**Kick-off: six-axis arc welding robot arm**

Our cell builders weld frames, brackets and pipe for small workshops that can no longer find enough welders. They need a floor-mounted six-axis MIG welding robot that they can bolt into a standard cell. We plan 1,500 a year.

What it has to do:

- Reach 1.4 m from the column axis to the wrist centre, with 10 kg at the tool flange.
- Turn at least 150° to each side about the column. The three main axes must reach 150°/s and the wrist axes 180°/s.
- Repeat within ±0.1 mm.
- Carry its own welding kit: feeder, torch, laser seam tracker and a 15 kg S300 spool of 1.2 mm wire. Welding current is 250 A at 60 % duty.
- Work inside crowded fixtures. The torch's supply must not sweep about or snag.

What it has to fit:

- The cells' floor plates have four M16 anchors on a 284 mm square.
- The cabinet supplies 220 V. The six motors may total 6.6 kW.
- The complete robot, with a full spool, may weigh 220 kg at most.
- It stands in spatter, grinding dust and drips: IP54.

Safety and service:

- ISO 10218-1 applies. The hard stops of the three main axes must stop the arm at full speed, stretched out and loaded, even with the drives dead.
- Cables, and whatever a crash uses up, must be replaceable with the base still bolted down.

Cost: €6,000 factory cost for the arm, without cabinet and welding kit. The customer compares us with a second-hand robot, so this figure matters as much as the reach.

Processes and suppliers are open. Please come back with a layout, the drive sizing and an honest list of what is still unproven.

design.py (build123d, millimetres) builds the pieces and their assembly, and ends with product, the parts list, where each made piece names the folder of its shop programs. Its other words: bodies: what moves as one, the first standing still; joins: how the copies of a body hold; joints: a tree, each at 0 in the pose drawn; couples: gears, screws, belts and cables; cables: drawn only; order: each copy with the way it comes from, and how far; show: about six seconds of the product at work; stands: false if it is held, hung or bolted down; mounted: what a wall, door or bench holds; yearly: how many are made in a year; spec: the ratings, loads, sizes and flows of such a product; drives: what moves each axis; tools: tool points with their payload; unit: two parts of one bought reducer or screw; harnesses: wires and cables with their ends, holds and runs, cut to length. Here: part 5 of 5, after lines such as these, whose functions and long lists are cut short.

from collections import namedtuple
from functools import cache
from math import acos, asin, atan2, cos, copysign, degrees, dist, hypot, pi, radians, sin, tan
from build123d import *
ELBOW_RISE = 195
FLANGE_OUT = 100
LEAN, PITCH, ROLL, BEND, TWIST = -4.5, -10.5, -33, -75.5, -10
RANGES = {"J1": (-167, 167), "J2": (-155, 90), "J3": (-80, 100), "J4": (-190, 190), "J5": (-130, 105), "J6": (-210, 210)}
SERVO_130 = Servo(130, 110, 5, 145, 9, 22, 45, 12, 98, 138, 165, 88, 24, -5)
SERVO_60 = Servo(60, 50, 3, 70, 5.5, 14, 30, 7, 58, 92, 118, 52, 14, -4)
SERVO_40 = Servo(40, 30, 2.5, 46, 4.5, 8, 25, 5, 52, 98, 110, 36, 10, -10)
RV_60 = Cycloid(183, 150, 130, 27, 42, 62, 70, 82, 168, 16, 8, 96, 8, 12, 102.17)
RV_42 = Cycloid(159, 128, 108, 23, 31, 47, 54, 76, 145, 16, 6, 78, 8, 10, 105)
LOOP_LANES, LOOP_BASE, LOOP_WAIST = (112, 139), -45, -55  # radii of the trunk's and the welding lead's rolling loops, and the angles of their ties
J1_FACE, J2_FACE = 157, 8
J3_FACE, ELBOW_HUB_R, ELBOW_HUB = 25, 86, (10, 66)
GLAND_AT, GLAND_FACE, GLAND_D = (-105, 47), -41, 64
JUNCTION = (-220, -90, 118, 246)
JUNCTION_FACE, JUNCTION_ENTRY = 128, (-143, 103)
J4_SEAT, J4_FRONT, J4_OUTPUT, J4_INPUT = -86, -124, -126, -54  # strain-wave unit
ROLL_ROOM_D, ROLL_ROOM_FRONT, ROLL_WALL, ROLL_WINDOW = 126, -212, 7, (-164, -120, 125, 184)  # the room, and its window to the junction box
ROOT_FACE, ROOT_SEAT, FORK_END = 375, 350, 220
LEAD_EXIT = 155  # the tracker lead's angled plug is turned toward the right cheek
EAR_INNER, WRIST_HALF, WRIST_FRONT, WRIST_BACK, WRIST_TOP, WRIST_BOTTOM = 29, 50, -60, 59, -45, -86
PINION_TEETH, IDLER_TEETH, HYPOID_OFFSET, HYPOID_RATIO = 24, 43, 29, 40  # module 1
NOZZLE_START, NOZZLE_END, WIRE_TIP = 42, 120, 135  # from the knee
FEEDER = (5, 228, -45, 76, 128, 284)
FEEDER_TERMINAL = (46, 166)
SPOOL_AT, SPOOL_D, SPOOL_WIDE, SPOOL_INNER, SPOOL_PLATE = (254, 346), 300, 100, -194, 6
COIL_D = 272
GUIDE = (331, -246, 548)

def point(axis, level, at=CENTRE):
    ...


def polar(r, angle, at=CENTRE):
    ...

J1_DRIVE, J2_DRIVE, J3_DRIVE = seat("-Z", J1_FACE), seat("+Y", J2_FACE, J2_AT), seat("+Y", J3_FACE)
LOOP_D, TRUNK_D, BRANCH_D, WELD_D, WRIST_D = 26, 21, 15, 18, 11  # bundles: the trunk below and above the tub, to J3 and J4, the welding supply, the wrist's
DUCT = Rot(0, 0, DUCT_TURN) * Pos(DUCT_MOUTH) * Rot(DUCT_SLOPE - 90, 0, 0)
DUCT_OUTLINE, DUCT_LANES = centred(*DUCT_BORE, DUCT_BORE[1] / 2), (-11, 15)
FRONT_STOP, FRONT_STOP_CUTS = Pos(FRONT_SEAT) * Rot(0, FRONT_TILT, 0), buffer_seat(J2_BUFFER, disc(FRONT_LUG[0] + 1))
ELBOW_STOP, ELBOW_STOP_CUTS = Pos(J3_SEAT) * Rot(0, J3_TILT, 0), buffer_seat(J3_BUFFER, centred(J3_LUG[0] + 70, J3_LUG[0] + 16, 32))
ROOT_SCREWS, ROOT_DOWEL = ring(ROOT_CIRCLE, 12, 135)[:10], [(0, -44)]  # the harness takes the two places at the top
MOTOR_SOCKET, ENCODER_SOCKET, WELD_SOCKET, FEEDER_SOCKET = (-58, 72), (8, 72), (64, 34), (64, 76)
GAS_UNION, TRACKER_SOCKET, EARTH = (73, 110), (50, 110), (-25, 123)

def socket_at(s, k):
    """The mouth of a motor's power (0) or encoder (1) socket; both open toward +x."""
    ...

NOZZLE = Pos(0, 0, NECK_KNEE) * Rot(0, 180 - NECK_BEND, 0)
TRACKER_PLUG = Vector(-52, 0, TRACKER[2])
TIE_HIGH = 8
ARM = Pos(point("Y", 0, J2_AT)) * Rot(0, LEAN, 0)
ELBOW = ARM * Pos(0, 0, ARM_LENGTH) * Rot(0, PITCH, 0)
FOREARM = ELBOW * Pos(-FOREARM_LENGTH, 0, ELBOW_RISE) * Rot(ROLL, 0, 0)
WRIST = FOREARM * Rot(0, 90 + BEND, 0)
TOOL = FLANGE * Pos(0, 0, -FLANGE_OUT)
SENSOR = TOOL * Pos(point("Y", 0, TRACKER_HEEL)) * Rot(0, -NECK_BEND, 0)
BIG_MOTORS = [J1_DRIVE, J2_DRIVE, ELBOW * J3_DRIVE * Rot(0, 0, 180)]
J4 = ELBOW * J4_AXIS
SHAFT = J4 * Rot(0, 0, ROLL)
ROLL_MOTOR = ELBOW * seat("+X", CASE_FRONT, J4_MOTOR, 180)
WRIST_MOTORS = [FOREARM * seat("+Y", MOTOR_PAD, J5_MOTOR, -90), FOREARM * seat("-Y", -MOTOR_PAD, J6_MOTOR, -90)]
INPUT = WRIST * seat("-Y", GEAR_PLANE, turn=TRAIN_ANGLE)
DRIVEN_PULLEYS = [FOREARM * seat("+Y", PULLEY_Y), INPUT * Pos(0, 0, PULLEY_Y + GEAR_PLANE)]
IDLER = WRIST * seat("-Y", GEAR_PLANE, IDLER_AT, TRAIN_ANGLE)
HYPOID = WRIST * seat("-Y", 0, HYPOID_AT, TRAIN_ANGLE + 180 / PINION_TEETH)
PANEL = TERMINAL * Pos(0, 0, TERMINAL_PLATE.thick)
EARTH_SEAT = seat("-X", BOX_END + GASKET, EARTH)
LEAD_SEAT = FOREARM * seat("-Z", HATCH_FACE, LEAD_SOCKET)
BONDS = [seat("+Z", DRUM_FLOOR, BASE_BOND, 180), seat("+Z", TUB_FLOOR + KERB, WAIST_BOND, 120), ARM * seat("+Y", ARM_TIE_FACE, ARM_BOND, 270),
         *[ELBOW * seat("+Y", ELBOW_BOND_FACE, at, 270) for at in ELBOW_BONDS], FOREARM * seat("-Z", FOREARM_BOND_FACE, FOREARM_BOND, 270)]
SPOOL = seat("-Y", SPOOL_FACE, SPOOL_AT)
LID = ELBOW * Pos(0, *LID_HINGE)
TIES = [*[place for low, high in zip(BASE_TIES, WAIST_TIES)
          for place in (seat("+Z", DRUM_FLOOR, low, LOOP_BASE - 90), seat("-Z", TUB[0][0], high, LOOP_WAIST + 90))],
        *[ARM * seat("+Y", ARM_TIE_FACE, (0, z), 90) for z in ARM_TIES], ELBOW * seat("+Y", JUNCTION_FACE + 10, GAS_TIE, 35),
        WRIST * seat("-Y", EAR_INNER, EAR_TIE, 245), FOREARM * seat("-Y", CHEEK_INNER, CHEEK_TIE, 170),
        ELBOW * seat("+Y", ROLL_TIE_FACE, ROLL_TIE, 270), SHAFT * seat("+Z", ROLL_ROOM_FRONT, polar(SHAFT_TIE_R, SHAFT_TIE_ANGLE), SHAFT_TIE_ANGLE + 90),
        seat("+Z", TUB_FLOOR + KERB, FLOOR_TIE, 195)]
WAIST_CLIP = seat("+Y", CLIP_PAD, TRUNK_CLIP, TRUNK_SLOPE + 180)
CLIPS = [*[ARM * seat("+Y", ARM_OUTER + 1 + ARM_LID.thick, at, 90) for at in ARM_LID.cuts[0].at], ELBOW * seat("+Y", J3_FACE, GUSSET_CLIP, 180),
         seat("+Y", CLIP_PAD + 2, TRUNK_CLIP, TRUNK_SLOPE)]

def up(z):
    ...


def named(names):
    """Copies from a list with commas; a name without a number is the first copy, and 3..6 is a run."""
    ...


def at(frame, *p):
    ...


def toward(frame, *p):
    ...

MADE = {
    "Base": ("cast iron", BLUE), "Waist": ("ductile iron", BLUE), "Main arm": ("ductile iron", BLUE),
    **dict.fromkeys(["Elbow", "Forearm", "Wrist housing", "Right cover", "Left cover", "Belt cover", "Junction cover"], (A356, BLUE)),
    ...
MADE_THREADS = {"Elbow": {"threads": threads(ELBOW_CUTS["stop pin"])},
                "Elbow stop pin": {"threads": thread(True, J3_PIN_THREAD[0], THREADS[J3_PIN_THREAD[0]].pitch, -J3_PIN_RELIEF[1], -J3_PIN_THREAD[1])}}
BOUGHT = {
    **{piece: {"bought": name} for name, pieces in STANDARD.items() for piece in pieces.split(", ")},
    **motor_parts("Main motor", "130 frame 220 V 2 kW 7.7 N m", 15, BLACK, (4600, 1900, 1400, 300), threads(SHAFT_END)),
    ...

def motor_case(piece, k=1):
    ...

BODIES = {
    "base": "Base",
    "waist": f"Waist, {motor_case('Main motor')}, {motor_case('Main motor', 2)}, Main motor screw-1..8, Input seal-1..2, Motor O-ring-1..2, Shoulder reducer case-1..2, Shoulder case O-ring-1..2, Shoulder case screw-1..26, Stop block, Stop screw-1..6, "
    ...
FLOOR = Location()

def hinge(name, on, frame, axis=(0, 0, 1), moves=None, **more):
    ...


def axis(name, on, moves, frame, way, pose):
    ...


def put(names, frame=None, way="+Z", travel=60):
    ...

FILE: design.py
def aside(group, steps, frame, way, travel):
    return [{"group": group, "steps": steps}, put("@" + group, frame, way, travel)]


def stack(frame, way, *names, travel=60):
    return [put(name, frame, way, travel) for name in names]


def bearing(piece, k=1):
    return f"{piece} bearing inner-{k}, {piece} bearing outer-{k}"


def main_motor(k, gear_, travel=240):
    frame = BIG_MOTORS[k - 1]
    steps = aside(f"J{k} motor", [put(f"{motor_case('Main motor', k)}, Main motor rotor-{k}"), *stack(frame, "+Z", f"Motor O-ring-{k}", gear_, f"Input gear screw-{k}")], frame, "-Z",
                  travel)
    if k == 1:
        steps[1] = {"put": ["@J1 motor"], "path": [[0, 0, 75], [0, 0, 22], [14, 0, 0], [0, 0, 420]]}
    return [*steps, put(f"Main motor screw-{4 * k - 3}..{4 * k}", frame, "-Z", 160)]


def wrist_motor(k, way):
    frame = WRIST_MOTORS[k - 1]
    return [*aside(f"J{k + 4} motor", [put(f"{motor_case('Wrist motor', k)}, Wrist motor rotor-{k}"), put(f"Motor plate-{k}", frame),
                                       put(f"Wrist motor screw-{2 * k - 1}..{2 * k}", frame, "-Z", 120),
                                      put(f"Wrist motor pulley-{k}", frame), put(f"Pulley screw-{k}", frame, "+X")], FOREARM, way, 150),
            *stack(FOREARM, way, *(f"{piece}-{3 * k - 2}..{3 * k}" for piece in ("Motor washer", "Motor plate screw")))]


def between_ears(name, across_):
    return {"put": [name], "path": [toward(WRIST, 0, across_, 0), toward(WRIST, 0, 0, 120)]}


def behind_flange(k):
    return {"put": [f"Shaft screw-{k}"], "path": [toward(SHAFT, 0, 0, -25), toward(SHAFT, *ROOT_SCREWS[k - 1], 0)]}

def tie(k, travel=40):
    return stack(TIES[k - 1], "+Z", f"Tie mount-{k}", f"Tie screw-{k}", travel=travel)


# The base stands on trestles until the J1 carrier screws are in; the reducers are greased before their plugs go in
# Split grommets and cable clips are closed round the cables as these are laid, but are put here with their housings
ORDER = [
    put("Base"), *tie(1, 170), *tie(3, 170), *stack(FLOOR, "+Z", "Hub O-ring-1, Loop divider, Drum liner", "Rim seal", travel=170),
    *stack(FLOOR, "+Y", "Stop pin", "Stop pin screw-1..2", travel=120),
    *aside("waist", [put("Waist"), *tie(12, 170), *tie(2), *tie(4), put("Input seal-1", FLOOR, travel=150), put("Input seal-2", FLOOR, "-Y"),
                     *stack(FLOOR, "-Z", "Shoulder case O-ring-1", "Shoulder reducer case-1, Shoulder reducer carrier-1", "Shoulder case screw-1..10, Stop block",
                            "Stop screw-1..6, Carrier dowel-1, Shoulder carrier O-ring-1", travel=80),
                     *stack(FLOOR, "+Y", "Shoulder case O-ring-2", "Shoulder reducer case-2, Shoulder reducer carrier-2", "Shoulder case screw-11..26",
                            "Carrier dowel-2, Shoulder carrier O-ring-2", travel=80),
                     *stack(FRONT_STOP, "+Z", "Buffer-1", "Buffer screw-1", travel=90)], FLOOR, "+Z", 120),
    put("Shoulder carrier screw-1..8", FLOOR, "-Z", 100),
    *main_motor(1, "Shoulder input gear-1"), *main_motor(2, "Shoulder input gear-2"),
    put("Grease plug-3..4", FLOOR), put("Vent plug-1", FLOOR, "+X"), *stack(FLOOR, "+Z", "Buffer-2", "Buffer screw-2", travel=90),
    *aside("main arm", [put("Main arm"), put("Hub O-ring-2..3", ARM, "-Y")], ARM, "+Y", 90), put("Shoulder carrier screw-9..16", ARM, "+Y", 90), *tie(5), *tie(6),
    *aside("elbow", [put("Elbow"), put("Input seal-3", ELBOW, "-Y"), put("Entry gland, Elbow grommet", ELBOW, "-Z"),
                     put("Entry nut", ELBOW, travel=10), *tie(10, 70), put("Elbow stop pin", ELBOW, "+Y"),
                     *stack(ELBOW * ELBOW_STOP, "+Z", "Elbow buffer", "Elbow buffer screw"),
                     *stack(ELBOW, "+Y", "Elbow case O-ring-1", "Elbow reducer case, Elbow reducer carrier", "Elbow case screw-1..16",
                            "Carrier dowel-3, Elbow carrier O-ring-1", travel=80),
                     *aside("J4 unit", [put("Hollow shaft"), *tie(11, 30), put(bearing("Nose") + ", Small dowel-2", ELBOW, "-X"),
                                        put("J4 circular spline, J4 flexspline, J4 wave generator", ELBOW, "+X"), *map(behind_flange, range(1, 11)),
                                        put("Guide tube", ELBOW, "+X", 110)], ELBOW, "-X", 200),
                     put("J4 case screw-1..8", ELBOW, "+X"),
                     *aside("J4 motor", [put(f"{motor_case('J4 motor')}, J4 motor rotor"), put("J4 motor pulley", ELBOW, "+X"), put("Pulley screw-5", ELBOW, "-Y")],
                            ELBOW, "-X", 60),
                     *stack(ELBOW, "-X", "Motor washer-7..10", "J4 motor screw-1..4", travel=120), put("J4 driven pulley", ELBOW, "+X"),
                     *stack(ELBOW, "+Y", "Pulley screw-6", "Access plug"), put("J4 belt", ELBOW, "+X")], ELBOW, "-Y", 160),
    *stack(ARM, "+Y", "Elbow carrier screw-1..8", "Grease plug-1..2", "Shoulder cap, Elbow cap", "Cap screw-1..8"),
    *main_motor(3, "Elbow input gear"), put("Vent plug-2", ELBOW),
    *aside("forearm", [put("Forearm"), *tie(9, 30)], FOREARM, "-X", 230),
    put("Root screw-1..10", FOREARM, "-X"),
    *aside("wrist", [put("Wrist housing"), put("Bore seal", WRIST, "-Z"), *tie(8, 30),
                     *stack(WRIST, "-Y", "Hypoid pinion, Idler pin, Small dowel-1, Gear cover pin", "Driven gear, Idler spacer", travel=110),
                     put("Vent plug-3", WRIST, "-X"), put("Relief plug", WRIST),
                     *aside("idler", [put("Idler gear"), put(bearing("Idler"), WRIST, "-Y")], WRIST, "-Y", 40), put("Idler shim, Pinion shim", WRIST, "-Y"),
                     *aside("gear cover", [put("Gear cover"), put(bearing("Pinion", 2), WRIST, "+Y")], WRIST, "-Y", 40), put("Gear cover screw-1..4", WRIST, "-Y"),
                     *stack(WRIST, "+Y", bearing("Pinion"), "Pinion plug"),
                     *aside("flange", [put("Tool flange"), *aside("wrist plate", [put("Wrist plate"), put("Flange seal", WRIST, "-Z")], WRIST, "+Z", 60),
                                       *stack(WRIST, "+Z", bearing("Flange"), "Hypoid ring", "Ring screw-1..6")], WRIST, "-Z", 60),
                     put("Wrist screw-1..4", WRIST, "-Z")], FOREARM, "-X", 160),
    *aside("J5 unit", [put("J5 circular spline, J5 flexspline, J5 wave generator"), put("Wrist driven pulley-1", FOREARM, "+Y"),
                       put("Pulley screw-3", FOREARM, "+X")], FOREARM, "+Y", 60),
    put("J5 case screw-1..6", FOREARM, "+Y"), *[between_ears(f"J5 output screw-{k}", -40) for k in range(1, 7)], between_ears("Sealing cap-1", -25),
    between_ears("Sealing cap-2", 25),
    *aside("trunnion", [put("Trunnion"), *stack(WRIST, "+Y", "Pinion seal", bearing("Input")), put(bearing("Input", 2), WRIST, "-Y"), put("Input pinion", WRIST, "+Y")], WRIST, "-Y",
           60),
    *stack(WRIST, "-Y", "Trunnion screw-1..4", bearing("Trunnion"), "Bearing retainer", "Retainer screw-1..4, Input shim", "Wrist driven pulley-2"),
    put("Pulley screw-4", INPUT, "+X", 20),
    *aside("belt cover", [put("Belt cover"), put("Tube seal", ELBOW, "-X"), *stack(ELBOW, "+X", "Tube mouth", "Mouth screw-1..3")], ELBOW, "+X", 40),
    put("Belt cover screw-1..7", ELBOW, "+X"),
    *aside("gland", [put("Gland plate"), put("Gland grommet", ELBOW, "+Y")], ELBOW, "-Y", 60), put("Gland screw-1..4", ELBOW, "-Y"),
    put("Feeder bracket", ELBOW, "+X", 200), put("Bracket screw-1..3", ELBOW, "-Y"),
    put("Feeder insulator", ELBOW),
    *aside("feeder", [put("Feeder case, Feeder drive, Feeder terminal, Feeder lid, Lid window"), put("Feeder knob-1..2", ELBOW, travel=30), put("Feeder inlet", ELBOW, "+X"),
                      *stack(ELBOW, "-X", "Feeder outlet", "Outlet boot")], ELBOW, "+Z", 200),
    *stack(ELBOW, "-Z", "Insulating bush-1..4", "Feeder screw-1..4"),
    *[put(f"Bond screw-{k}", bond, travel=20) for k, bond in enumerate(BONDS, 1)], put("Duct grommet", DUCT, travel=15),
    *wrist_motor(1, "+Y"), *wrist_motor(2, "-Y"), put("J5 belt", FOREARM, "+Y"), put("J6 belt", FOREARM, "-Y"),
    *aside("hatch", [put("Motor hatch"), put("Tracker socket-2", FOREARM, "-Z"), put("Tracker socket nut-2", FOREARM)], FOREARM, "-Z", 60),
    put("Hatch screw-1..4", FOREARM, "-Z"),
    *stack(FLOOR, "+Y", "Trunk clip, Arm cover", "Arm cover screw-1..4", "Welding cable clip-1..4", "Clip screw-1..3, Clip bolt", "Junction cover",
           "Junction screw-1..4"),
    put("Clip nut", FLOOR, "-Y"), *tie(7),
    *stack(FLOOR, "+X", "Terminal gasket", "Terminal spacer-1..6"),
    *aside("terminal", [put("Terminal plate"), *stack(FLOOR, "+X", "Panel socket-1..2, Welding socket, Feeder socket, Tracker socket, Gas union", "Panel screw-1..8, Earth stud"),
                        put("Welding socket nut, Feeder socket nut, Tracker socket nut, Bulkhead nut-2, Earth lock washer", FLOOR, "-X"), put("Earth nut", FLOOR, "-X")], FLOOR, "+X",
           60),
    put("Terminal screw-1..6", FLOOR, "+X"), *stack(FLOOR, "+Y", "Lid gasket", "Cover spacer-17..20"),
    *aside("battery", [put("Battery lid"), put("Standoff-1..4", FLOOR, "-Y"), put("Standoff screw-1..4", FLOOR, "+Y"),
                       *stack(FLOOR, "-Y", "Battery board", "Board screw-1..4")], FLOOR, "+Y", 60),
    put("Panel screw-9..12", FLOOR, "+Y"), *stack(FLOOR, "+Y", "Drum gasket", "Terminal spacer-7..10", "Drum hatch", "Drum hatch screw-1..4"),
    *stack(FOREARM, "+Y", "Mastering plug", "Cover gasket-1", "Cover spacer-1..8", "Right cover", "Cover screw-1..8"),
    *stack(FOREARM, "-Y", "Cover gasket-2", "Cover spacer-9..16", "Left cover", "Cover screw-9..16"),
    *stack(FLOOR, "+Z", "Hoist plate", "Hoist screw-1..4"), put("Lifting sign", FLOOR, "+X"), *stack(FLOOR, "-Y", "Spool bracket", "Spool bracket screw-1..4", "Hub spindle, Hub drum"),
    put("Hub screw-1..3", FLOOR, "+Y"),
    put("Hose coupling", FLOOR), put("Bulkhead nut-1", FLOOR, "-Z"), *stack(FLOOR, "-Y", "Spool, Wire coil", "Hub nut", travel=130),
    *aside("adapter", [put("Torch adapter"), put("Tool dowel-1", TOOL), put("Tool dowel-2", TOOL, "-Z")], TOOL, "-Z", 70),
    *stack(TOOL, "-Z", "Adapter screw-1..6", "Torch mount", "Torch screw-1..6", "Torch ring, Torch boot"),
    *aside("neck", [put("Torch neck, Tip holder, Gas nozzle"), *stack(TOOL, "+Z", "Neck clamp-2", "Neck clamp-1", travel=300), put("Pinch screw-1..2", TOOL, "-Y")],
           TOOL, "-Z", 40),
    *stack(TOOL, "+Y", "Tracker link", "Link screw-1..4"),
    *aside("tracker", [put("Seam tracker, Tracker shield, Tracker port-1..3"), *stack(SENSOR, "+X", "Tracker bar", "Tracker screw-1..2")], TOOL, "-Y", 60),
    put("Link screw-5..6", TOOL, "+Y")]

PRESSED = [
    "Input seal-1, Waist", "Input seal-2, Waist", "Input seal-3, Elbow", "Tube seal, Belt cover", "Flange seal, Wrist plate", "Bore seal, Wrist housing",
    "Carrier dowel-1, Shoulder reducer carrier-1", "Carrier dowel-2, Shoulder reducer carrier-2", "Carrier dowel-3, Elbow reducer carrier", "Idler pin, Wrist housing",
    "Small dowel-1, Wrist housing", "Gear cover pin, Wrist housing",
    "Sealing cap-1, Wrist housing", "Sealing cap-2, Wrist housing", "Tool dowel-1, Torch adapter", "Tool dowel-2, Torch adapter",
    "Pinion seal, Trunnion", "Outlet boot, Feeder outlet", "Mastering plug, Forearm",
    "Nose bearing inner, Hollow shaft", "Trunnion bearing inner, Trunnion", "Idler bearing outer, Idler gear",
    "Input bearing outer-1, Trunnion", "Input bearing outer-2, Trunnion"]
# Screws and plugs go in with sealing thread locker, and the covers without a gasket on liquid gasket; neither is listed
BONDED = ["Guide tube, Hollow shaft", "Rim seal, Base", "Loop divider, Base", "Drum liner, Base", "Duct grommet, Waist", "Lid window, Feeder lid",
          "Lifting sign, Hoist plate"]
# The torch neck is keyed into its mount and drawn tight by a cap nut, which is one piece with the boot here
CLAMPED = ["Torch neck, Torch boot", "Neck clamp-1, Torch neck", "Neck clamp-2, Torch neck"]

# ---- Wiring. The cabinet holds the drives and the two-channel stop circuit, which cuts the motor and brake supplies.
# Rails:   220 V three-phase from six servo drives, 7.5 A each for J1 to J3, 2.8 A for J4, 1.1 A for J5 and J6,
#          and three times as much for seconds: motor socket, four fine-stranded wires a motor
#          24 V brake outputs, 0.9 A for J1 to J3, 0.3 A for J4 to J6: two more wires a motor
#          5 V, 0.15 A an encoder, with its RS-485 pair: encoder socket, one cable of three twisted pairs an encoder, its screen on a pin of its own
#          3.6 V, under 1 mA, from the battery board and its 50 mA fuse: two cores of each encoder cable
#          24 V, 3.3 A for feed motor, gas valve and collision switch: feeder socket; 24 V, 0.2 A and a data pair for the tracker: tracker socket
#          welding current, 250 A at 60 % duty or 190 A without end, from the welding socket to the feeder, and shielding gas beside it; both go on in the torch cable
# Earth:   from the motor socket's leading contact (43 here) to the stud, and on to a screw on bare metal in base, waist, main arm, elbow and forearm
# The arm's harness ends in plugs in the elbow's junction box, where the wrist's begins. The welding supply and the tracker's outer lead are renewed by themselves.
# The J1 loops are reached through the terminal box and the drum's hatch; the leads have the slack to draw the terminal plate 100 mm off.
MOTORS = [(SERVO_130, frame, f"Main motor brake-{k + 1}")
          for k, frame in enumerate(BIG_MOTORS)] + [(SERVO_60, ROLL_MOTOR,
                                                     "J4 motor brake-1")] + [(SERVO_40, frame, f"Wrist motor brake-{k + 1}")
                                                                             for k, frame in enumerate(WRIST_MOTORS)]
# Motor cables have PTFE cores in a spatter-proof PUR sheath. Only the wrist's harness, which never leaves the castings, has single wires.
Leads = namedtuple("Leads", "plugs mm2 amps brake sheath")
LEADS = {SERVO_130: Leads(("M17 6", "M12 8"), 1.5, 7.5, 0.9, 7.4), SERVO_60: Leads(("push-pull 6", "M8 8"), 0.5, 2.8, 0.3, 5.2),
         SERVO_40: Leads(("Micro-Fit 2x3", "JST GH 7"), 0.5, 1.1, 0.3, 5.2)}
ENCODER_CORES = [("5V", "red", 0.15), ("0V", "black", 0.15), ("D+", "blue", 0.02), ("D-", "violet", 0.02), ("BAT", "brown", 0.001), ("GND", "white", 0.001),
                 ("SCREEN", "grey", 0)]
TRACKER_CORES = [("24V", "brown", 0.2), ("D+", "white", 0.02), ("0V", "blue", 0.2), ("D-", "black", 0.02), ("SCREEN", "grey", 0)]
# Twisted pairs with a drain wire; the thinner ones roll in the J4 loop.
ENCODER_CABLE, FINE_ENCODER_CABLE = ("7x0.14 screened twisted-pair robot cable", 5.5), ("7x0.08 screened twisted-pair robot cable", 4.3)
TRACKER_CABLE, FINE_TRACKER_CABLE = ("5x0.14 screened twisted-pair robot cable", 4.7), ("5x0.08 screened twisted-pair robot cable", 3.8)


def motor_cores(k):
    """Power and brake of axis k."""
    leads = LEADS[MOTORS[k - 1][0]]
    return [*((f"J{k} {phase}", leads.mm2, colour, leads.amps) for phase, colour in zip("UVW", ("red", "white", "black"))), ("PE", leads.mm2, "green-yellow", 0),
            (f"J{k} BRAKE+", 0.25, "brown", leads.brake), (f"J{k} BRAKE-", 0.25, "blue", leads.brake)]


def motor_wires(k, start, end):
    """start and end are a plug and the first of its pins."""
    return [[net, *(f"{plug}.{pin + n}" for plug, pin in (start, end)), f"{mm2} mm2 PTFE flex 600 V {colour}", amps]
            for n, (net, mm2, colour, amps) in enumerate(motor_cores(k))]


def motor_cable(k, start, end):
    leads = LEADS[MOTORS[k - 1][0]]
    return {"kind": f"4x{leads.mm2} + 2x0.25 PUR robot cable 600 V", "d": leads.sheath, "from": start[0], "to": end[0],
            "cores": [[net, str(start[1] + n), str(end[1] + n), f"{colour} {mm2} mm2", amps] for n, (net, mm2, colour, amps) in enumerate(motor_cores(k))]}


def signal_cable(unit, cable, cores, start, end):
    return {"kind": cable[0], "d": cable[1], "from": start[0], "to": end[0],
            "cores": [[net if net in ("BAT", "GND") else f"{unit} {net}", str(start[1] + n), str(end[1] + n), colour, amps]
                      for n, (net, colour, amps) in enumerate(cores)]}


def earth_wires(mm2, *pins):
    return [["PE", a, b, f"{mm2} mm2 PTFE flex green-yellow"] for a, b in zip(pins, pins[1:])]


def motor_ends(*axes, **more):
    """The wrist motors' encoder plugs have angled shells."""
    return {f"{end}{k}": {"on": piece, "by": LEADS[s].plugs[n], "at": at(frame, *socket_at(s, n)), "out": toward(frame, 1, 0, 0), "row": toward(frame, 0, 0, 1),
                          "keyed": "label", **({"row": toward(frame, 0, 1, 0), "exit": toward(FOREARM, 0, -1, 0)} if s is SERVO_40 and end == "e" else {}), **more}
            for k, (s, frame, piece) in enumerate(MOTORS, 1) if k in axes for n, end in enumerate("me")}


def bond_end(k):
    return {"on": f"Bond screw-{k}", "by": "ring M4", "at": at(BONDS[k - 1], 0, 0, 0), "out": toward(BONDS[k - 1], 1, 0, 0), "row": toward(BONDS[k - 1], 0, 0, 1)}


def junction_ends(mate, way):
    """The two plug pairs in the junction box fan out from its entry."""
    return {name: {"body": "elbow", "by": plug, "mates": f"{mate}.{name}", "at": at(ELBOW, x, 106, 180), "out": toward(ELBOW, *point("Y", 0, polar(way, angle))),
                   "row": toward(ELBOW, 0, 1, 0)}
            for name, plug, x, angle in (("wrist power", "Micro-Fit 2x6", -174, 125), ("wrist signals", "Micro-Fit 2x10", -154, 104))}


def panel_end(piece, plug, place, deep):
    return {"on": "Terminal plate-1", "drawn": piece, "by": plug, "at": at(PANEL, *place, -deep), "out": [-1, 0, 0], "fitted_in_place": True,
            "keyed": "coding pins"}


def tied(k, d, **more):
    return {"tie": f"Tie mount-{k}", "at": at(TIES[k - 1], 0, 0, TIE_HIGH + d / 2 + 0.3), "along": toward(TIES[k - 1], 1, 0, 0), **more}


def j1_ties(lane, d):
    """A loop is tied in the open drum, and under the waist while this hangs above it."""
    return {"base": tied(2 * lane + 1, d, after="Tie screw-3"), "waist": tied(2 * lane + 2, d, after="Tie screw-4")}


def clipped(piece, frame, d):
    return {"by": piece, "at": at(frame, 0, -d / 2 - 10, d / 2 + 2.5), "along": toward(frame, 1, 0, 0)}


def led(frame, *points):
    return [at(frame, *p) for p in points]


def j1_loop(r):
    """Along the drum's floor, up in a U, and back under the waist."""
    return [[*polar(r, angle), z] for angle, z in ((-70, 28), (-100, 24), (-140, 24), (-170, 40), (-181, 89), (-170, 138), (-140, 154), (-105, 154), (-78, 150))]


def j4_loop():
    """In at the window, round the room's wall along the reducer, across in a U, and back along the shaft's flange."""
    r, rear, front = (ROLL_ROOM_D - WRIST_D) / 2 - 1, J4_FRONT - 7, ROLL_ROOM_FRONT + 7
    return led(J4, *((*polar(r, angle), x) for angle, x in ((-80, rear), (-125, rear), (-170, rear), (-200, rear - 10), (-213, (rear + front) / 2), (-200, front + 10),
                                                            (-170, front), (-125, front), (-80, front))))


def in_duct(lane):
    return {"by": "Duct grommet-1", "at": at(DUCT, DUCT_LANES[lane], 0, -6), "along": toward(DUCT, 0, 0, 1)}


ARM_HARNESS = {
    "name": "Arm", "after": "Bond screw-6",
    "ends": {
        "motors": panel_end("Panel socket-1", "heavy-duty 43", MOTOR_SOCKET, 22), "encoders": panel_end("Panel socket-2", "heavy-duty 42", ENCODER_SOCKET, 22),
        "tracker in": panel_end("Tracker socket-1", "M8 5", TRACKER_SOCKET, 24),
        "earth": {"on": "Earth stud-1", "by": "ring M5", "at": at(EARTH_SEAT, 0, 0, 1), "out": [0, 0, -1], "row": [-1, 0, 0]},
        "battery": {"board": "Battery board-1", "ref": "J1"},
        **motor_ends(1, 2), **motor_ends(3, 4, fitted_in_place=True), **{f"bond{k}": bond_end(k) for k in range(1, 5)}, **junction_ends("Wrist", -1)},
    "holds": {
        "box": {"at": [196, 14, 48], "along": [0, 1, 0]},
        **j1_ties(0, LOOP_D), "tub": in_duct(0), "floor": tied(12, 12, after="Tie screw-4"), "hip": clipped("Trunk clip-1", WAIST_CLIP, TRUNK_D),
        "arm low": tied(5, TRUNK_D), "arm high": tied(6, TRUNK_D),
        "entry": {"by": "Elbow grommet-1", "at": at(ELBOW, *JUNCTION_ENTRY, JUNCTION[2] - 4), "along": toward(ELBOW, 0, 0, 1)},
        "gland": {"by": "Gland grommet-1", "at": at(ELBOW, *point("Y", GLAND_FACE - 6, GLAND_AT)), "along": toward(ELBOW, 0, -1, 0)}},
    "runs": [
        ["motors", 135, [215, -50, 62], "box"], {"via": ["encoders", 190, [235, -4, 84], [212, -44, 84], [196, -34, 52], "box"], "cover": "ties"},
        ["tracker in", 235, [232, 30, 112], [212, -40, 100], [196, -40, 56], "box"], ["earth", 175, [255, -25, 95], [205, -40, 70], "box"],
        ["bond1", 100, [200, -22, 26], "box"], {"via": ["battery", 200, [218, 10, 60], [212, -28, 50], "box"], "cover": "sleeve"},
        {"via": ["box", 240, [170, 50, 38], [128, 36, 32], [113, -20, 30], "base"], "cover": "ties"},
        {"via": ["base", 615, *j1_loop(LOOP_LANES[0]), "waist", 118, "tub"], "cover": "braid"},
        ["tub", 265, [118, 46, 232], [120, 30, 266], [116, -30, 262], "m1"], ["tub", 265, [110, 44, 234], [108, 26, 270], [108, -30, 276], "e1"],
        {"via": ["tub", 325, [126, 46, 226], [138, 24, 264], [134, -45, 238], [96, -94, 206], "floor"], "cover": "ties"},
        ["floor", 255, [-40, -118, 280], "m2"], ["floor", 262, [-42, -128, 280], "e2"],
        ["tub", 135, [110, 60, 206], [94, 84, 192], "bond2"],
        {"via": ["tub", 290, [106, 66, 212], [70, 132, 208], [34, 178, 218], "hip"], "cover": "braid"},
        {"via": ["hip", 540, [-110, 180, 355], [-165, 172, 450], *led(ARM, (0, 158, 120), (0, 124, 215)), "arm low"], "cover": "grey braid"},
        {"via": ["arm low", 109, "arm high"], "cover": "grey braid"}, ["arm low", 48, "bond3"],
        {"via": ["arm high", 470, *led(ARM, (0, 124, 440), (0, 152, 520), (-15, 160, 600)), *led(ELBOW, (-110, 145, 30), (-138, 112, 80)), "entry"],
         "cover": "grey braid"},
        ["entry", 68, "wrist power"], ["entry", 61, "wrist signals"], ["entry", 115, *led(ELBOW, (-150, 120, 185)), "bond4"],
        {"via": ["entry", 245, *led(ELBOW, (-140, 85, 160), (-134, 50, 140), (-118, 18, 90), (-107, -12, 52)), "gland"], "cover": "grey braid"},
        ["gland", 92, *led(ELBOW, (-85, -82, 66)), "m3"], ["gland", 115, *led(ELBOW, (-88, -98, 66)), "e3"],
        ["gland", 200, *led(ELBOW, (-112, -100, 70), (-138, -148, 125)), "m4"],
        ["gland", 225, *led(ELBOW, (-116, -98, 70), (-156, -144, 128)), "e4"]],
    "wires": [*earth_wires(2.5, "motors.43", "earth.1", *(f"bond{k}.1" for k in range(1, 5))),
              *[[net, f"battery.{2 * k + n + 1}", f"encoders.{7 * k + n + 5}", f"AWG26 {colour}", 0.001] for k in range(6)
                for n, (net, colour) in enumerate((("BAT", "red"), ("GND", "black")))]],
    "cables": [*[motor_cable(k, ("motors", 6 * k - 5), end)
                 for k, end in enumerate([("m1", 1), ("m2", 1), ("m3", 1), ("m4", 1), ("wrist power", 1), ("wrist power", 7)], 1)],
               *[signal_cable(f"J{k}", ENCODER_CABLE, ENCODER_CORES, ("encoders", 7 * k - 6), end)
                 for k, end in enumerate([("e1", 1), ("e2", 1), ("e3", 1), ("e4", 1), ("wrist signals", 1), ("wrist signals", 8)], 1)],
               signal_cable("TRACK", TRACKER_CABLE, TRACKER_CORES, ("tracker in", 1), ("wrist signals", 15))]}

PAST_J5_MOTOR = at(FOREARM, 299, -46, 57)
WRIST_HARNESS = {
    "name": "Wrist", "after": "Bond screw-6",
    "ends": {**junction_ends("Arm", 1), **motor_ends(5, 6, after="J6 belt-1"), "bond5": bond_end(5), "bond6": bond_end(6),
             "tracker out": {"on": "Motor hatch-1", "drawn": "Tracker socket-2", "by": "M8 5", "at": at(LEAD_SEAT, 0, 0, -24), "out": toward(LEAD_SEAT, 0, 0, -1),
                             "fitted_in_place": True}},
    "holds": {"barrel": tied(10, WRIST_D), "shaft": tied(11, WRIST_D),
              "chamber": {"at": at(FOREARM, 334, -50, 56), "along": toward(FOREARM, -1, -0.15, 0.3)}},
    "runs": [
        ["wrist power", 130, *led(ELBOW, (-180, 96, 225)), "barrel"], ["wrist signals", 92, *led(ELBOW, (-152, 96, 224)), "barrel"], ["bond5", 70, "barrel"],
        {"via": ["barrel", 470, *led(ELBOW, (-131, 63, 157)), *j4_loop(), "shaft"], "cover": "braid"},
        {"via": ["shaft", 160, *led(FOREARM, (381, 3, 40), (364, -18, 41), (358, -40, 43)), "chamber"], "cover": "braid"},
        *[["chamber", length, PAST_J5_MOTOR, end] for end, length in (("m5", 110), ("m6", 100), ("e6", 110), ("bond6", 95))], ["chamber", 58, "e5"],
        ["chamber", 165, PAST_J5_MOTOR, *led(FOREARM, (290, -6, 70), (290, 9, 88)), "tracker out"]],
    "wires": [*earth_wires(1.5, "bond5.1", "bond6.1"), *motor_wires(5, ("wrist power", 1), ("m5", 1)), *motor_wires(6, ("wrist power", 7), ("m6", 1))],
    "cables": [*[signal_cable(f"J{k}", FINE_ENCODER_CABLE, ENCODER_CORES, ("wrist signals", pin), (f"e{k}", 1)) for k, pin in ((5, 1), (6, 8))],
               signal_cable("TRACK", FINE_TRACKER_CABLE, TRACKER_CORES, ("wrist signals", 15), ("tracker out", 1))]}

TRACKER_LEAD = {
    "name": "Tracker lead",
    "ends": {"forearm": {"on": "Tracker socket-2", "by": "M8 5", "at": at(LEAD_SEAT, 0, 0, 6), "out": toward(LEAD_SEAT, 0, 0, 1),
                         "exit": toward(FOREARM, *polar(1, LEAD_EXIT), 0)},
             "tracker": {"on": "Tracker port-1", "by": "M8 5", "at": at(SENSOR, *(TRACKER_PLUG + (0, 0, 22))), "out": toward(SENSOR, 0, 0, 1)}},
    "holds": {"cheek": tied(9, TRACKER_CABLE[1]), "ear": tied(8, TRACKER_CABLE[1])},
    "runs": [["forearm", 58, "cheek", 335, *led(FOREARM, (130, 40, 60), (40, 18, 70)), "ear"],
             ["ear", 665, *led(TOOL, (-161, 0, 88), (-251, 0, 31), (-290, 0, -92), (-249, 0, -214), (-185, 0, -268)), "tracker"]],
    "cables": [signal_cable("TRACK", TRACKER_CABLE, TRACKER_CORES, ("forearm", 1), ("tracker", 1))]}

WELDING_HARNESS = {
    "name": "Welding", "after": "Bond screw-6",
    "ends": {
        "control": panel_end("Feeder socket-1", "M23 12", FEEDER_SOCKET, 24),
        "weld in": {"on": "Welding socket-1", "by": "screw", "at": at(PANEL, *WELD_SOCKET, -24), "out": [-1, 0, 0], "amps": 350, "mm2": 50},
        "gas in": {"on": "Gas union-1", "by": "fitting", "at": at(PANEL, *GAS_UNION, -24), "out": [-1, 0, 0]},
        "weld": {"on": "Feeder terminal-1", "by": "screw", "at": at(ELBOW, FEEDER[1] + 24, *FEEDER_TERMINAL), "out": toward(ELBOW, 1, 0, 0), "amps": 350, "mm2": 50},
        "feeder": {"on": "Feeder case-1", "by": "M17 8", "at": at(ELBOW, FEEDER[1], 52, 232), "out": toward(ELBOW, 1, 0, 0)},
        "gas": {"on": "Feeder case-1", "by": "fitting", "at": at(ELBOW, FEEDER[0], 62, 268), "out": toward(ELBOW, -1, 0, 0)}},
    "holds": {
        "fork": {"at": [160, 0, 108], "along": [0, -1, 0]},
        **j1_ties(1, WELD_D), "tub": in_duct(1), "hip": clipped("Welding cable clip-4", CLIPS[3], WELD_D),
        "weld low": clipped("Welding cable clip-1", CLIPS[0], WELD_D), "weld high": clipped("Welding cable clip-2", CLIPS[1], WELD_D),
        "gusset": clipped("Welding cable clip-3", CLIPS[2], WELD_D), "gas tie": tied(7, 6)},
    "runs": [
        ["weld in", 175, [228, 56, 44], [180, 46, 96], "fork"], ["control", 160, [185, 52, 100], "fork"], ["gas in", 160, [185, 54, 114], "fork"],
        ["fork", 180, [166, -46, 88], [150, -54, 42], "base"],
        {"via": ["base", 730, *j1_loop(LOOP_LANES[1]), "waist", 134, "tub"], "cover": "braid"},
        {"via": ["tub", 332, [124, 62, 208], [90, 140, 198], [30, 186, 194], "hip"], "cover": "sleeve"},
        {"via": ["hip", 590, [-120, 198, 335], [-140, 196, 450], *led(ARM, (40, 178, 150)), "weld low"], "cover": "sleeve"},
        {"via": ["weld low", 84, "weld high"], "cover": "sleeve"},
        {"via": ["weld high", 570, *led(ARM, (40, 172, 500), (35, 178, 610)), *led(ELBOW, (55, 140, 75), (100, 70, 92)), "gusset"], "cover": "sleeve"},
        ["weld high", 520, *led(ARM, (5, 165, 500)), *led(ELBOW, (-85, 150, 0), (-160, 146, 28), (-184, 146, 66), (-165, 146, 112)), "gas tie", 215,
         *led(ELBOW, (-75, 125, 225)), "gas"],
        ["gusset", 305, *led(ELBOW, (310, 37, 74), (348, 41, 115), (325, 45, 158)), "weld"],
        ["gusset", 360, *led(ELBOW, (315, 50, 76), (366, 56, 135), (345, 54, 208)), "feeder"]],
    "wires": [["WELD", "weld in.1", "weld.1", "50 mm2 flex black", 190]],
    "cables": [{"kind": "6x0.5 robot cable", "d": 6.7, "from": "control", "to": "feeder",
                "cores": [["FEED+", "1", "1", "red", 3.3], ["FEED-", "2", "2", "black", 3.3], ["VALVE+", "3", "3", "brown", 0.3], ["VALVE-", "4", "4", "blue", 0.3],
                          ["CRASH", "5", "5", "white", 0.02], ["CRASH 24V", "6", "6", "grey", 0.02]]},
               {"kind": "black PU hose 6x4", "d": 6, "from": "gas in", "to": "gas"}]}


def through(body, frame, *stations):
    return [[body, at(frame, *p), toward(frame, *way)] for p, way in stations]


HOSE_SLEEVE = [((281, -100, 872), (-0.6, 0.3, 1)), ((224, -50, 1067), (-0.15, 0.2, 1))]
SEAM = [(0.6, 22.6, -20, 3.2, 13.6, -28.6), (18.4, 40.5, -29.9, 27.7, 21.5, -85.2), (50.8, 37.9, -28.8, 60.8, 8.8, -156.7), (63.9, 17.9, -16.5, 64.9, -6.7, -198.6)]
TRANSFER = [((68, 20, -13, 64, -14, -199), 0.4), ((-30, 20, 15, 33, 20, 30), 1.6), ((0, 0, 0, 0, 0, 0), 0.9)]

product = {
    "name": "Six-axis hollow-wrist arc welding robot",
    "yearly": 1500,
    "pieces": {**{name: {"folder": name.lower().replace(" ", "_"), "material": material, "finish": finish, **MADE_THREADS.get(name, {})}
                  for name, (material, finish) in MADE.items()}, **BOUGHT},
    "bodies": {body: named(names) for body, names in BODIES.items()},
    "joins": [[*named(pair), how] for how, pairs in (("press", PRESSED), ("glue", BONDED), ("clamp", CLAMPED)) for pair in pairs],
    "joints": [
        axis("J1", "base", "waist", up(J1_FACE - RV_60.seat), (0, 0, 1), 0),
        axis("J2", "waist", "main arm", ARM * Pos(0, J2_FACE + RV_60.seat, 0), (0, 1, 0), LEAN),
        axis("J3", "main arm", "elbow", ELBOW * Pos(0, J3_FACE + RV_42.seat, 0), (0, 1, 0), PITCH),
        axis("J4", "elbow", "forearm", J4 * up(J4_SEAT), (0, 0, 1), ROLL),
        axis("J5", "forearm", "wrist", FOREARM, (0, 1, 0), BEND),
        axis("J6", "wrist", "flange", WRIST * up(WRIST_BOTTOM), (0, 0, 1), TWIST),
        hinge("J1 rotor", "waist", J1_DRIVE), hinge("J2 rotor", "waist", J2_DRIVE), hinge("J3 rotor", "elbow", BIG_MOTORS[2]),
        hinge("J4 input", "elbow", J4 * up(J4_INPUT)), hinge("J4 rotor", "elbow", ROLL_MOTOR),
        hinge("J5 input", "forearm", DRIVEN_PULLEYS[0]), hinge("J5 rotor", "forearm", WRIST_MOTORS[0]),
        hinge("J6 pinion", "wrist", HYPOID), hinge("J6 idler", "wrist", IDLER), hinge("J6 input", "wrist", INPUT), hinge("J6 rotor", "forearm", WRIST_MOTORS[1]),
        # The feeder's rolls pull the wire, and the wire turns the spool against the hub's brake; the rolls are drawn at rest
        hinge("spool", "waist", SPOOL, holds_by=["Hub spindle-1", "Hub drum-1"]),
        hinge("feeder lid", "elbow", LID, (1, 0, 0), range=[0, 90], holds_by=["Feeder case-1", "Feeder lid-1"])],
    "couples": [
        {"follows": "J1 rotor", "drive": "J1", "ratio": RV_60.ratio, "between": named("Shoulder input gear-1, Shoulder reducer carrier-1"), "unit": True},
        {"follows": "J2 rotor", "drive": "J2", "ratio": RV_60.ratio, "between": named("Shoulder input gear-2, Shoulder reducer carrier-2"), "unit": True},
        {"follows": "J3 rotor", "drive": "J3", "ratio": -RV_42.ratio, "between": named("Elbow input gear, Elbow reducer carrier"), "unit": True},
        {"follows": "J4 input", "drive": "J4", "ratio": -50, "between": named("J4 wave generator, J4 flexspline"), "unit": True},
        {"follows": "J4 rotor", "drive": "J4 input", "between": named("J4 motor pulley, J4 driven pulley"), "belt": "J4 belt-1"},
        {"follows": "J5 input", "drive": "J5", "ratio": -80, "between": named("J5 wave generator, J5 flexspline"), "unit": True},
        {"follows": "J5 rotor", "drive": "J5 input", "between": named("Wrist motor pulley-1, Wrist driven pulley-1"), "belt": "J5 belt-1"},
        {"follows": "J6 pinion", "drive": "J6", "ratio": HYPOID_RATIO, "between": named("Hypoid pinion, Hypoid ring"), "unit": True},
        {"follows": "J6 idler", "drive": "J6 pinion", "ratio": -PINION_TEETH / IDLER_TEETH, "between": named("Idler gear, Driven gear")},
        {"follows": "J6 input", "drive": "J6 idler", "ratio": -IDLER_TEETH / PINION_TEETH, "between": named("Input pinion, Idler gear")},
        # The driven pulley turns with J5 too, so the J6 motor follows J5 by 40 to 32; only the share of J6 is coupled
        {"follows": "J6 rotor", "drive": "J6 input", "between": named("Wrist motor pulley-2, Wrist driven pulley-2"), "belt": "J6 belt-1"}],
    "drives": [{"joint": joint, "by": named(f"{motor} stator-{k}, {motor} rotor-{k}"), "rated": rated, "peak": peak, "speed": speed, "brake": True,
                **({"with": "J5"} if joint == "J6" else {})}
               for joint, motor, k, rated, peak, speed in (
                   ("J1", "Main motor", 1, 600, 1500, 169), ("J2", "Main motor", 2, 600, 1500, 169), ("J3", "Main motor", 3, 412, 1029, 169),
                   ("J4", "J4 motor", 1, 35, 100, 300), ("J5", "Wrist motor", 1, 22, 43, 220), ("J6", "Wrist motor", 2, 11, 24, 515))],
    "tools": [{"on": "Tool flange-1", "at": at(TOOL, 0, 0, 0), "payload_kg": 10}],
    "harnesses": [ARM_HARNESS, WRIST_HARNESS, TRACKER_LEAD, WELDING_HARNESS],

    # The filler wire's way: off the spool, through the wire hose to the feeder, and through the torch cable's liner to the tip.
    # The torch cable also carries the welding current, the gas and the collision switch's pair; it and the wire hose are only drawn
    "cables": [
        {"d": 1.2, "finish": "steel",
         "through": through("waist", FLOOR, (point("Y", GUIDE[1], polar(COIL_D / 2, 20, SPOOL_AT)), point("Y", 0, polar(1, 110))),
                            ((*GUIDE[:2], GUIDE[2] - 18), (0, 0, 1)))},
        {"d": 22, "finish": "black rubber",
         "through": through("waist", FLOOR, ((*GUIDE[:2], GUIDE[2] + 34), (0, 0, 1)), ((328, -246, 735), (0, 0, 1)), ((352, -246, 835), (0.5, 0, 1)))},
        {"d": 11, "finish": "black rubber",
         "through": through("waist", FLOOR, ((352, -246, 835), (0.5, 0, 1)), ((560, -240, 950), (1, 0.1, 0)), ((760, -205, 830), (0, 0.2, -1)),
                            ((540, -160, 725), (-1, 0.2, 0)), HOSE_SLEEVE[0])},
        {"d": 19, "finish": "black rubber", "through": through("waist", FLOOR, *HOSE_SLEEVE)},
        {"d": 11, "finish": "black rubber", "through": through("waist", FLOOR, HOSE_SLEEVE[1])
         + through("elbow", ELBOW, ((442, -6, 125), (-0.3, 0.1, 1)), ((FEEDER[1] + 126, 0, ELBOW_RISE), (-1, 0, 0)))},
        {"d": 26, "finish": "black rubber", "through": through("elbow", ELBOW, ((FEEDER[0] - 16, 0, ELBOW_RISE), (-1, 0, 0)))
         + through("forearm", FOREARM, ((ROOT_SEAT, 0, 0), (-1, 0, 0)), ((FORK_END - 5, 0, 8), (-1, 0, 0.15)),
                   ((95, 0, 38), (-1, 0, 0))) + through("wrist", WRIST, ((0, 0, WRIST_TOP - 10), (0, 0, -1)), ((0, 0, -FLANGE_OUT - 30), (0, 0, -1)))},
        {"d": 1.2, "finish": "steel", "through": through("flange", TOOL * NOZZLE, ((0, 0, NOZZLE_END), (0, 0, 1)), ((0, 0, WIRE_TIP), (0, 0, 1)))}],
    "order": ORDER,
    "show": [{"move": {**dict(zip(RANGES, pose)), "spool": 25 * k}, "seconds": 0.9, "steady": True} for k, pose in enumerate(SEAM, 1)]
            + [{"move": dict(zip(RANGES, pose)), "seconds": seconds} for pose, seconds in TRANSFER],
    # It is bolted to the floor and works behind an interlocked fence, which belongs to the cell.
    "stands": False, "mounted": ["Base-1"],
    # 170 kg for the arm, and an estimated 28 kg for feeder, full spool, torch, tracker and their brackets
    "spec": {"grams": 198000, "volts": 220, "watts": 6600, "ip": 54,
             "flows": [{"of": "argon", "bar": 0.5, "in": at(TOOL, 0, 0, -33), "out": at(TOOL * NOZZLE, 6, 0, NOZZLE_END - 4), "bore": 1.8}]}}
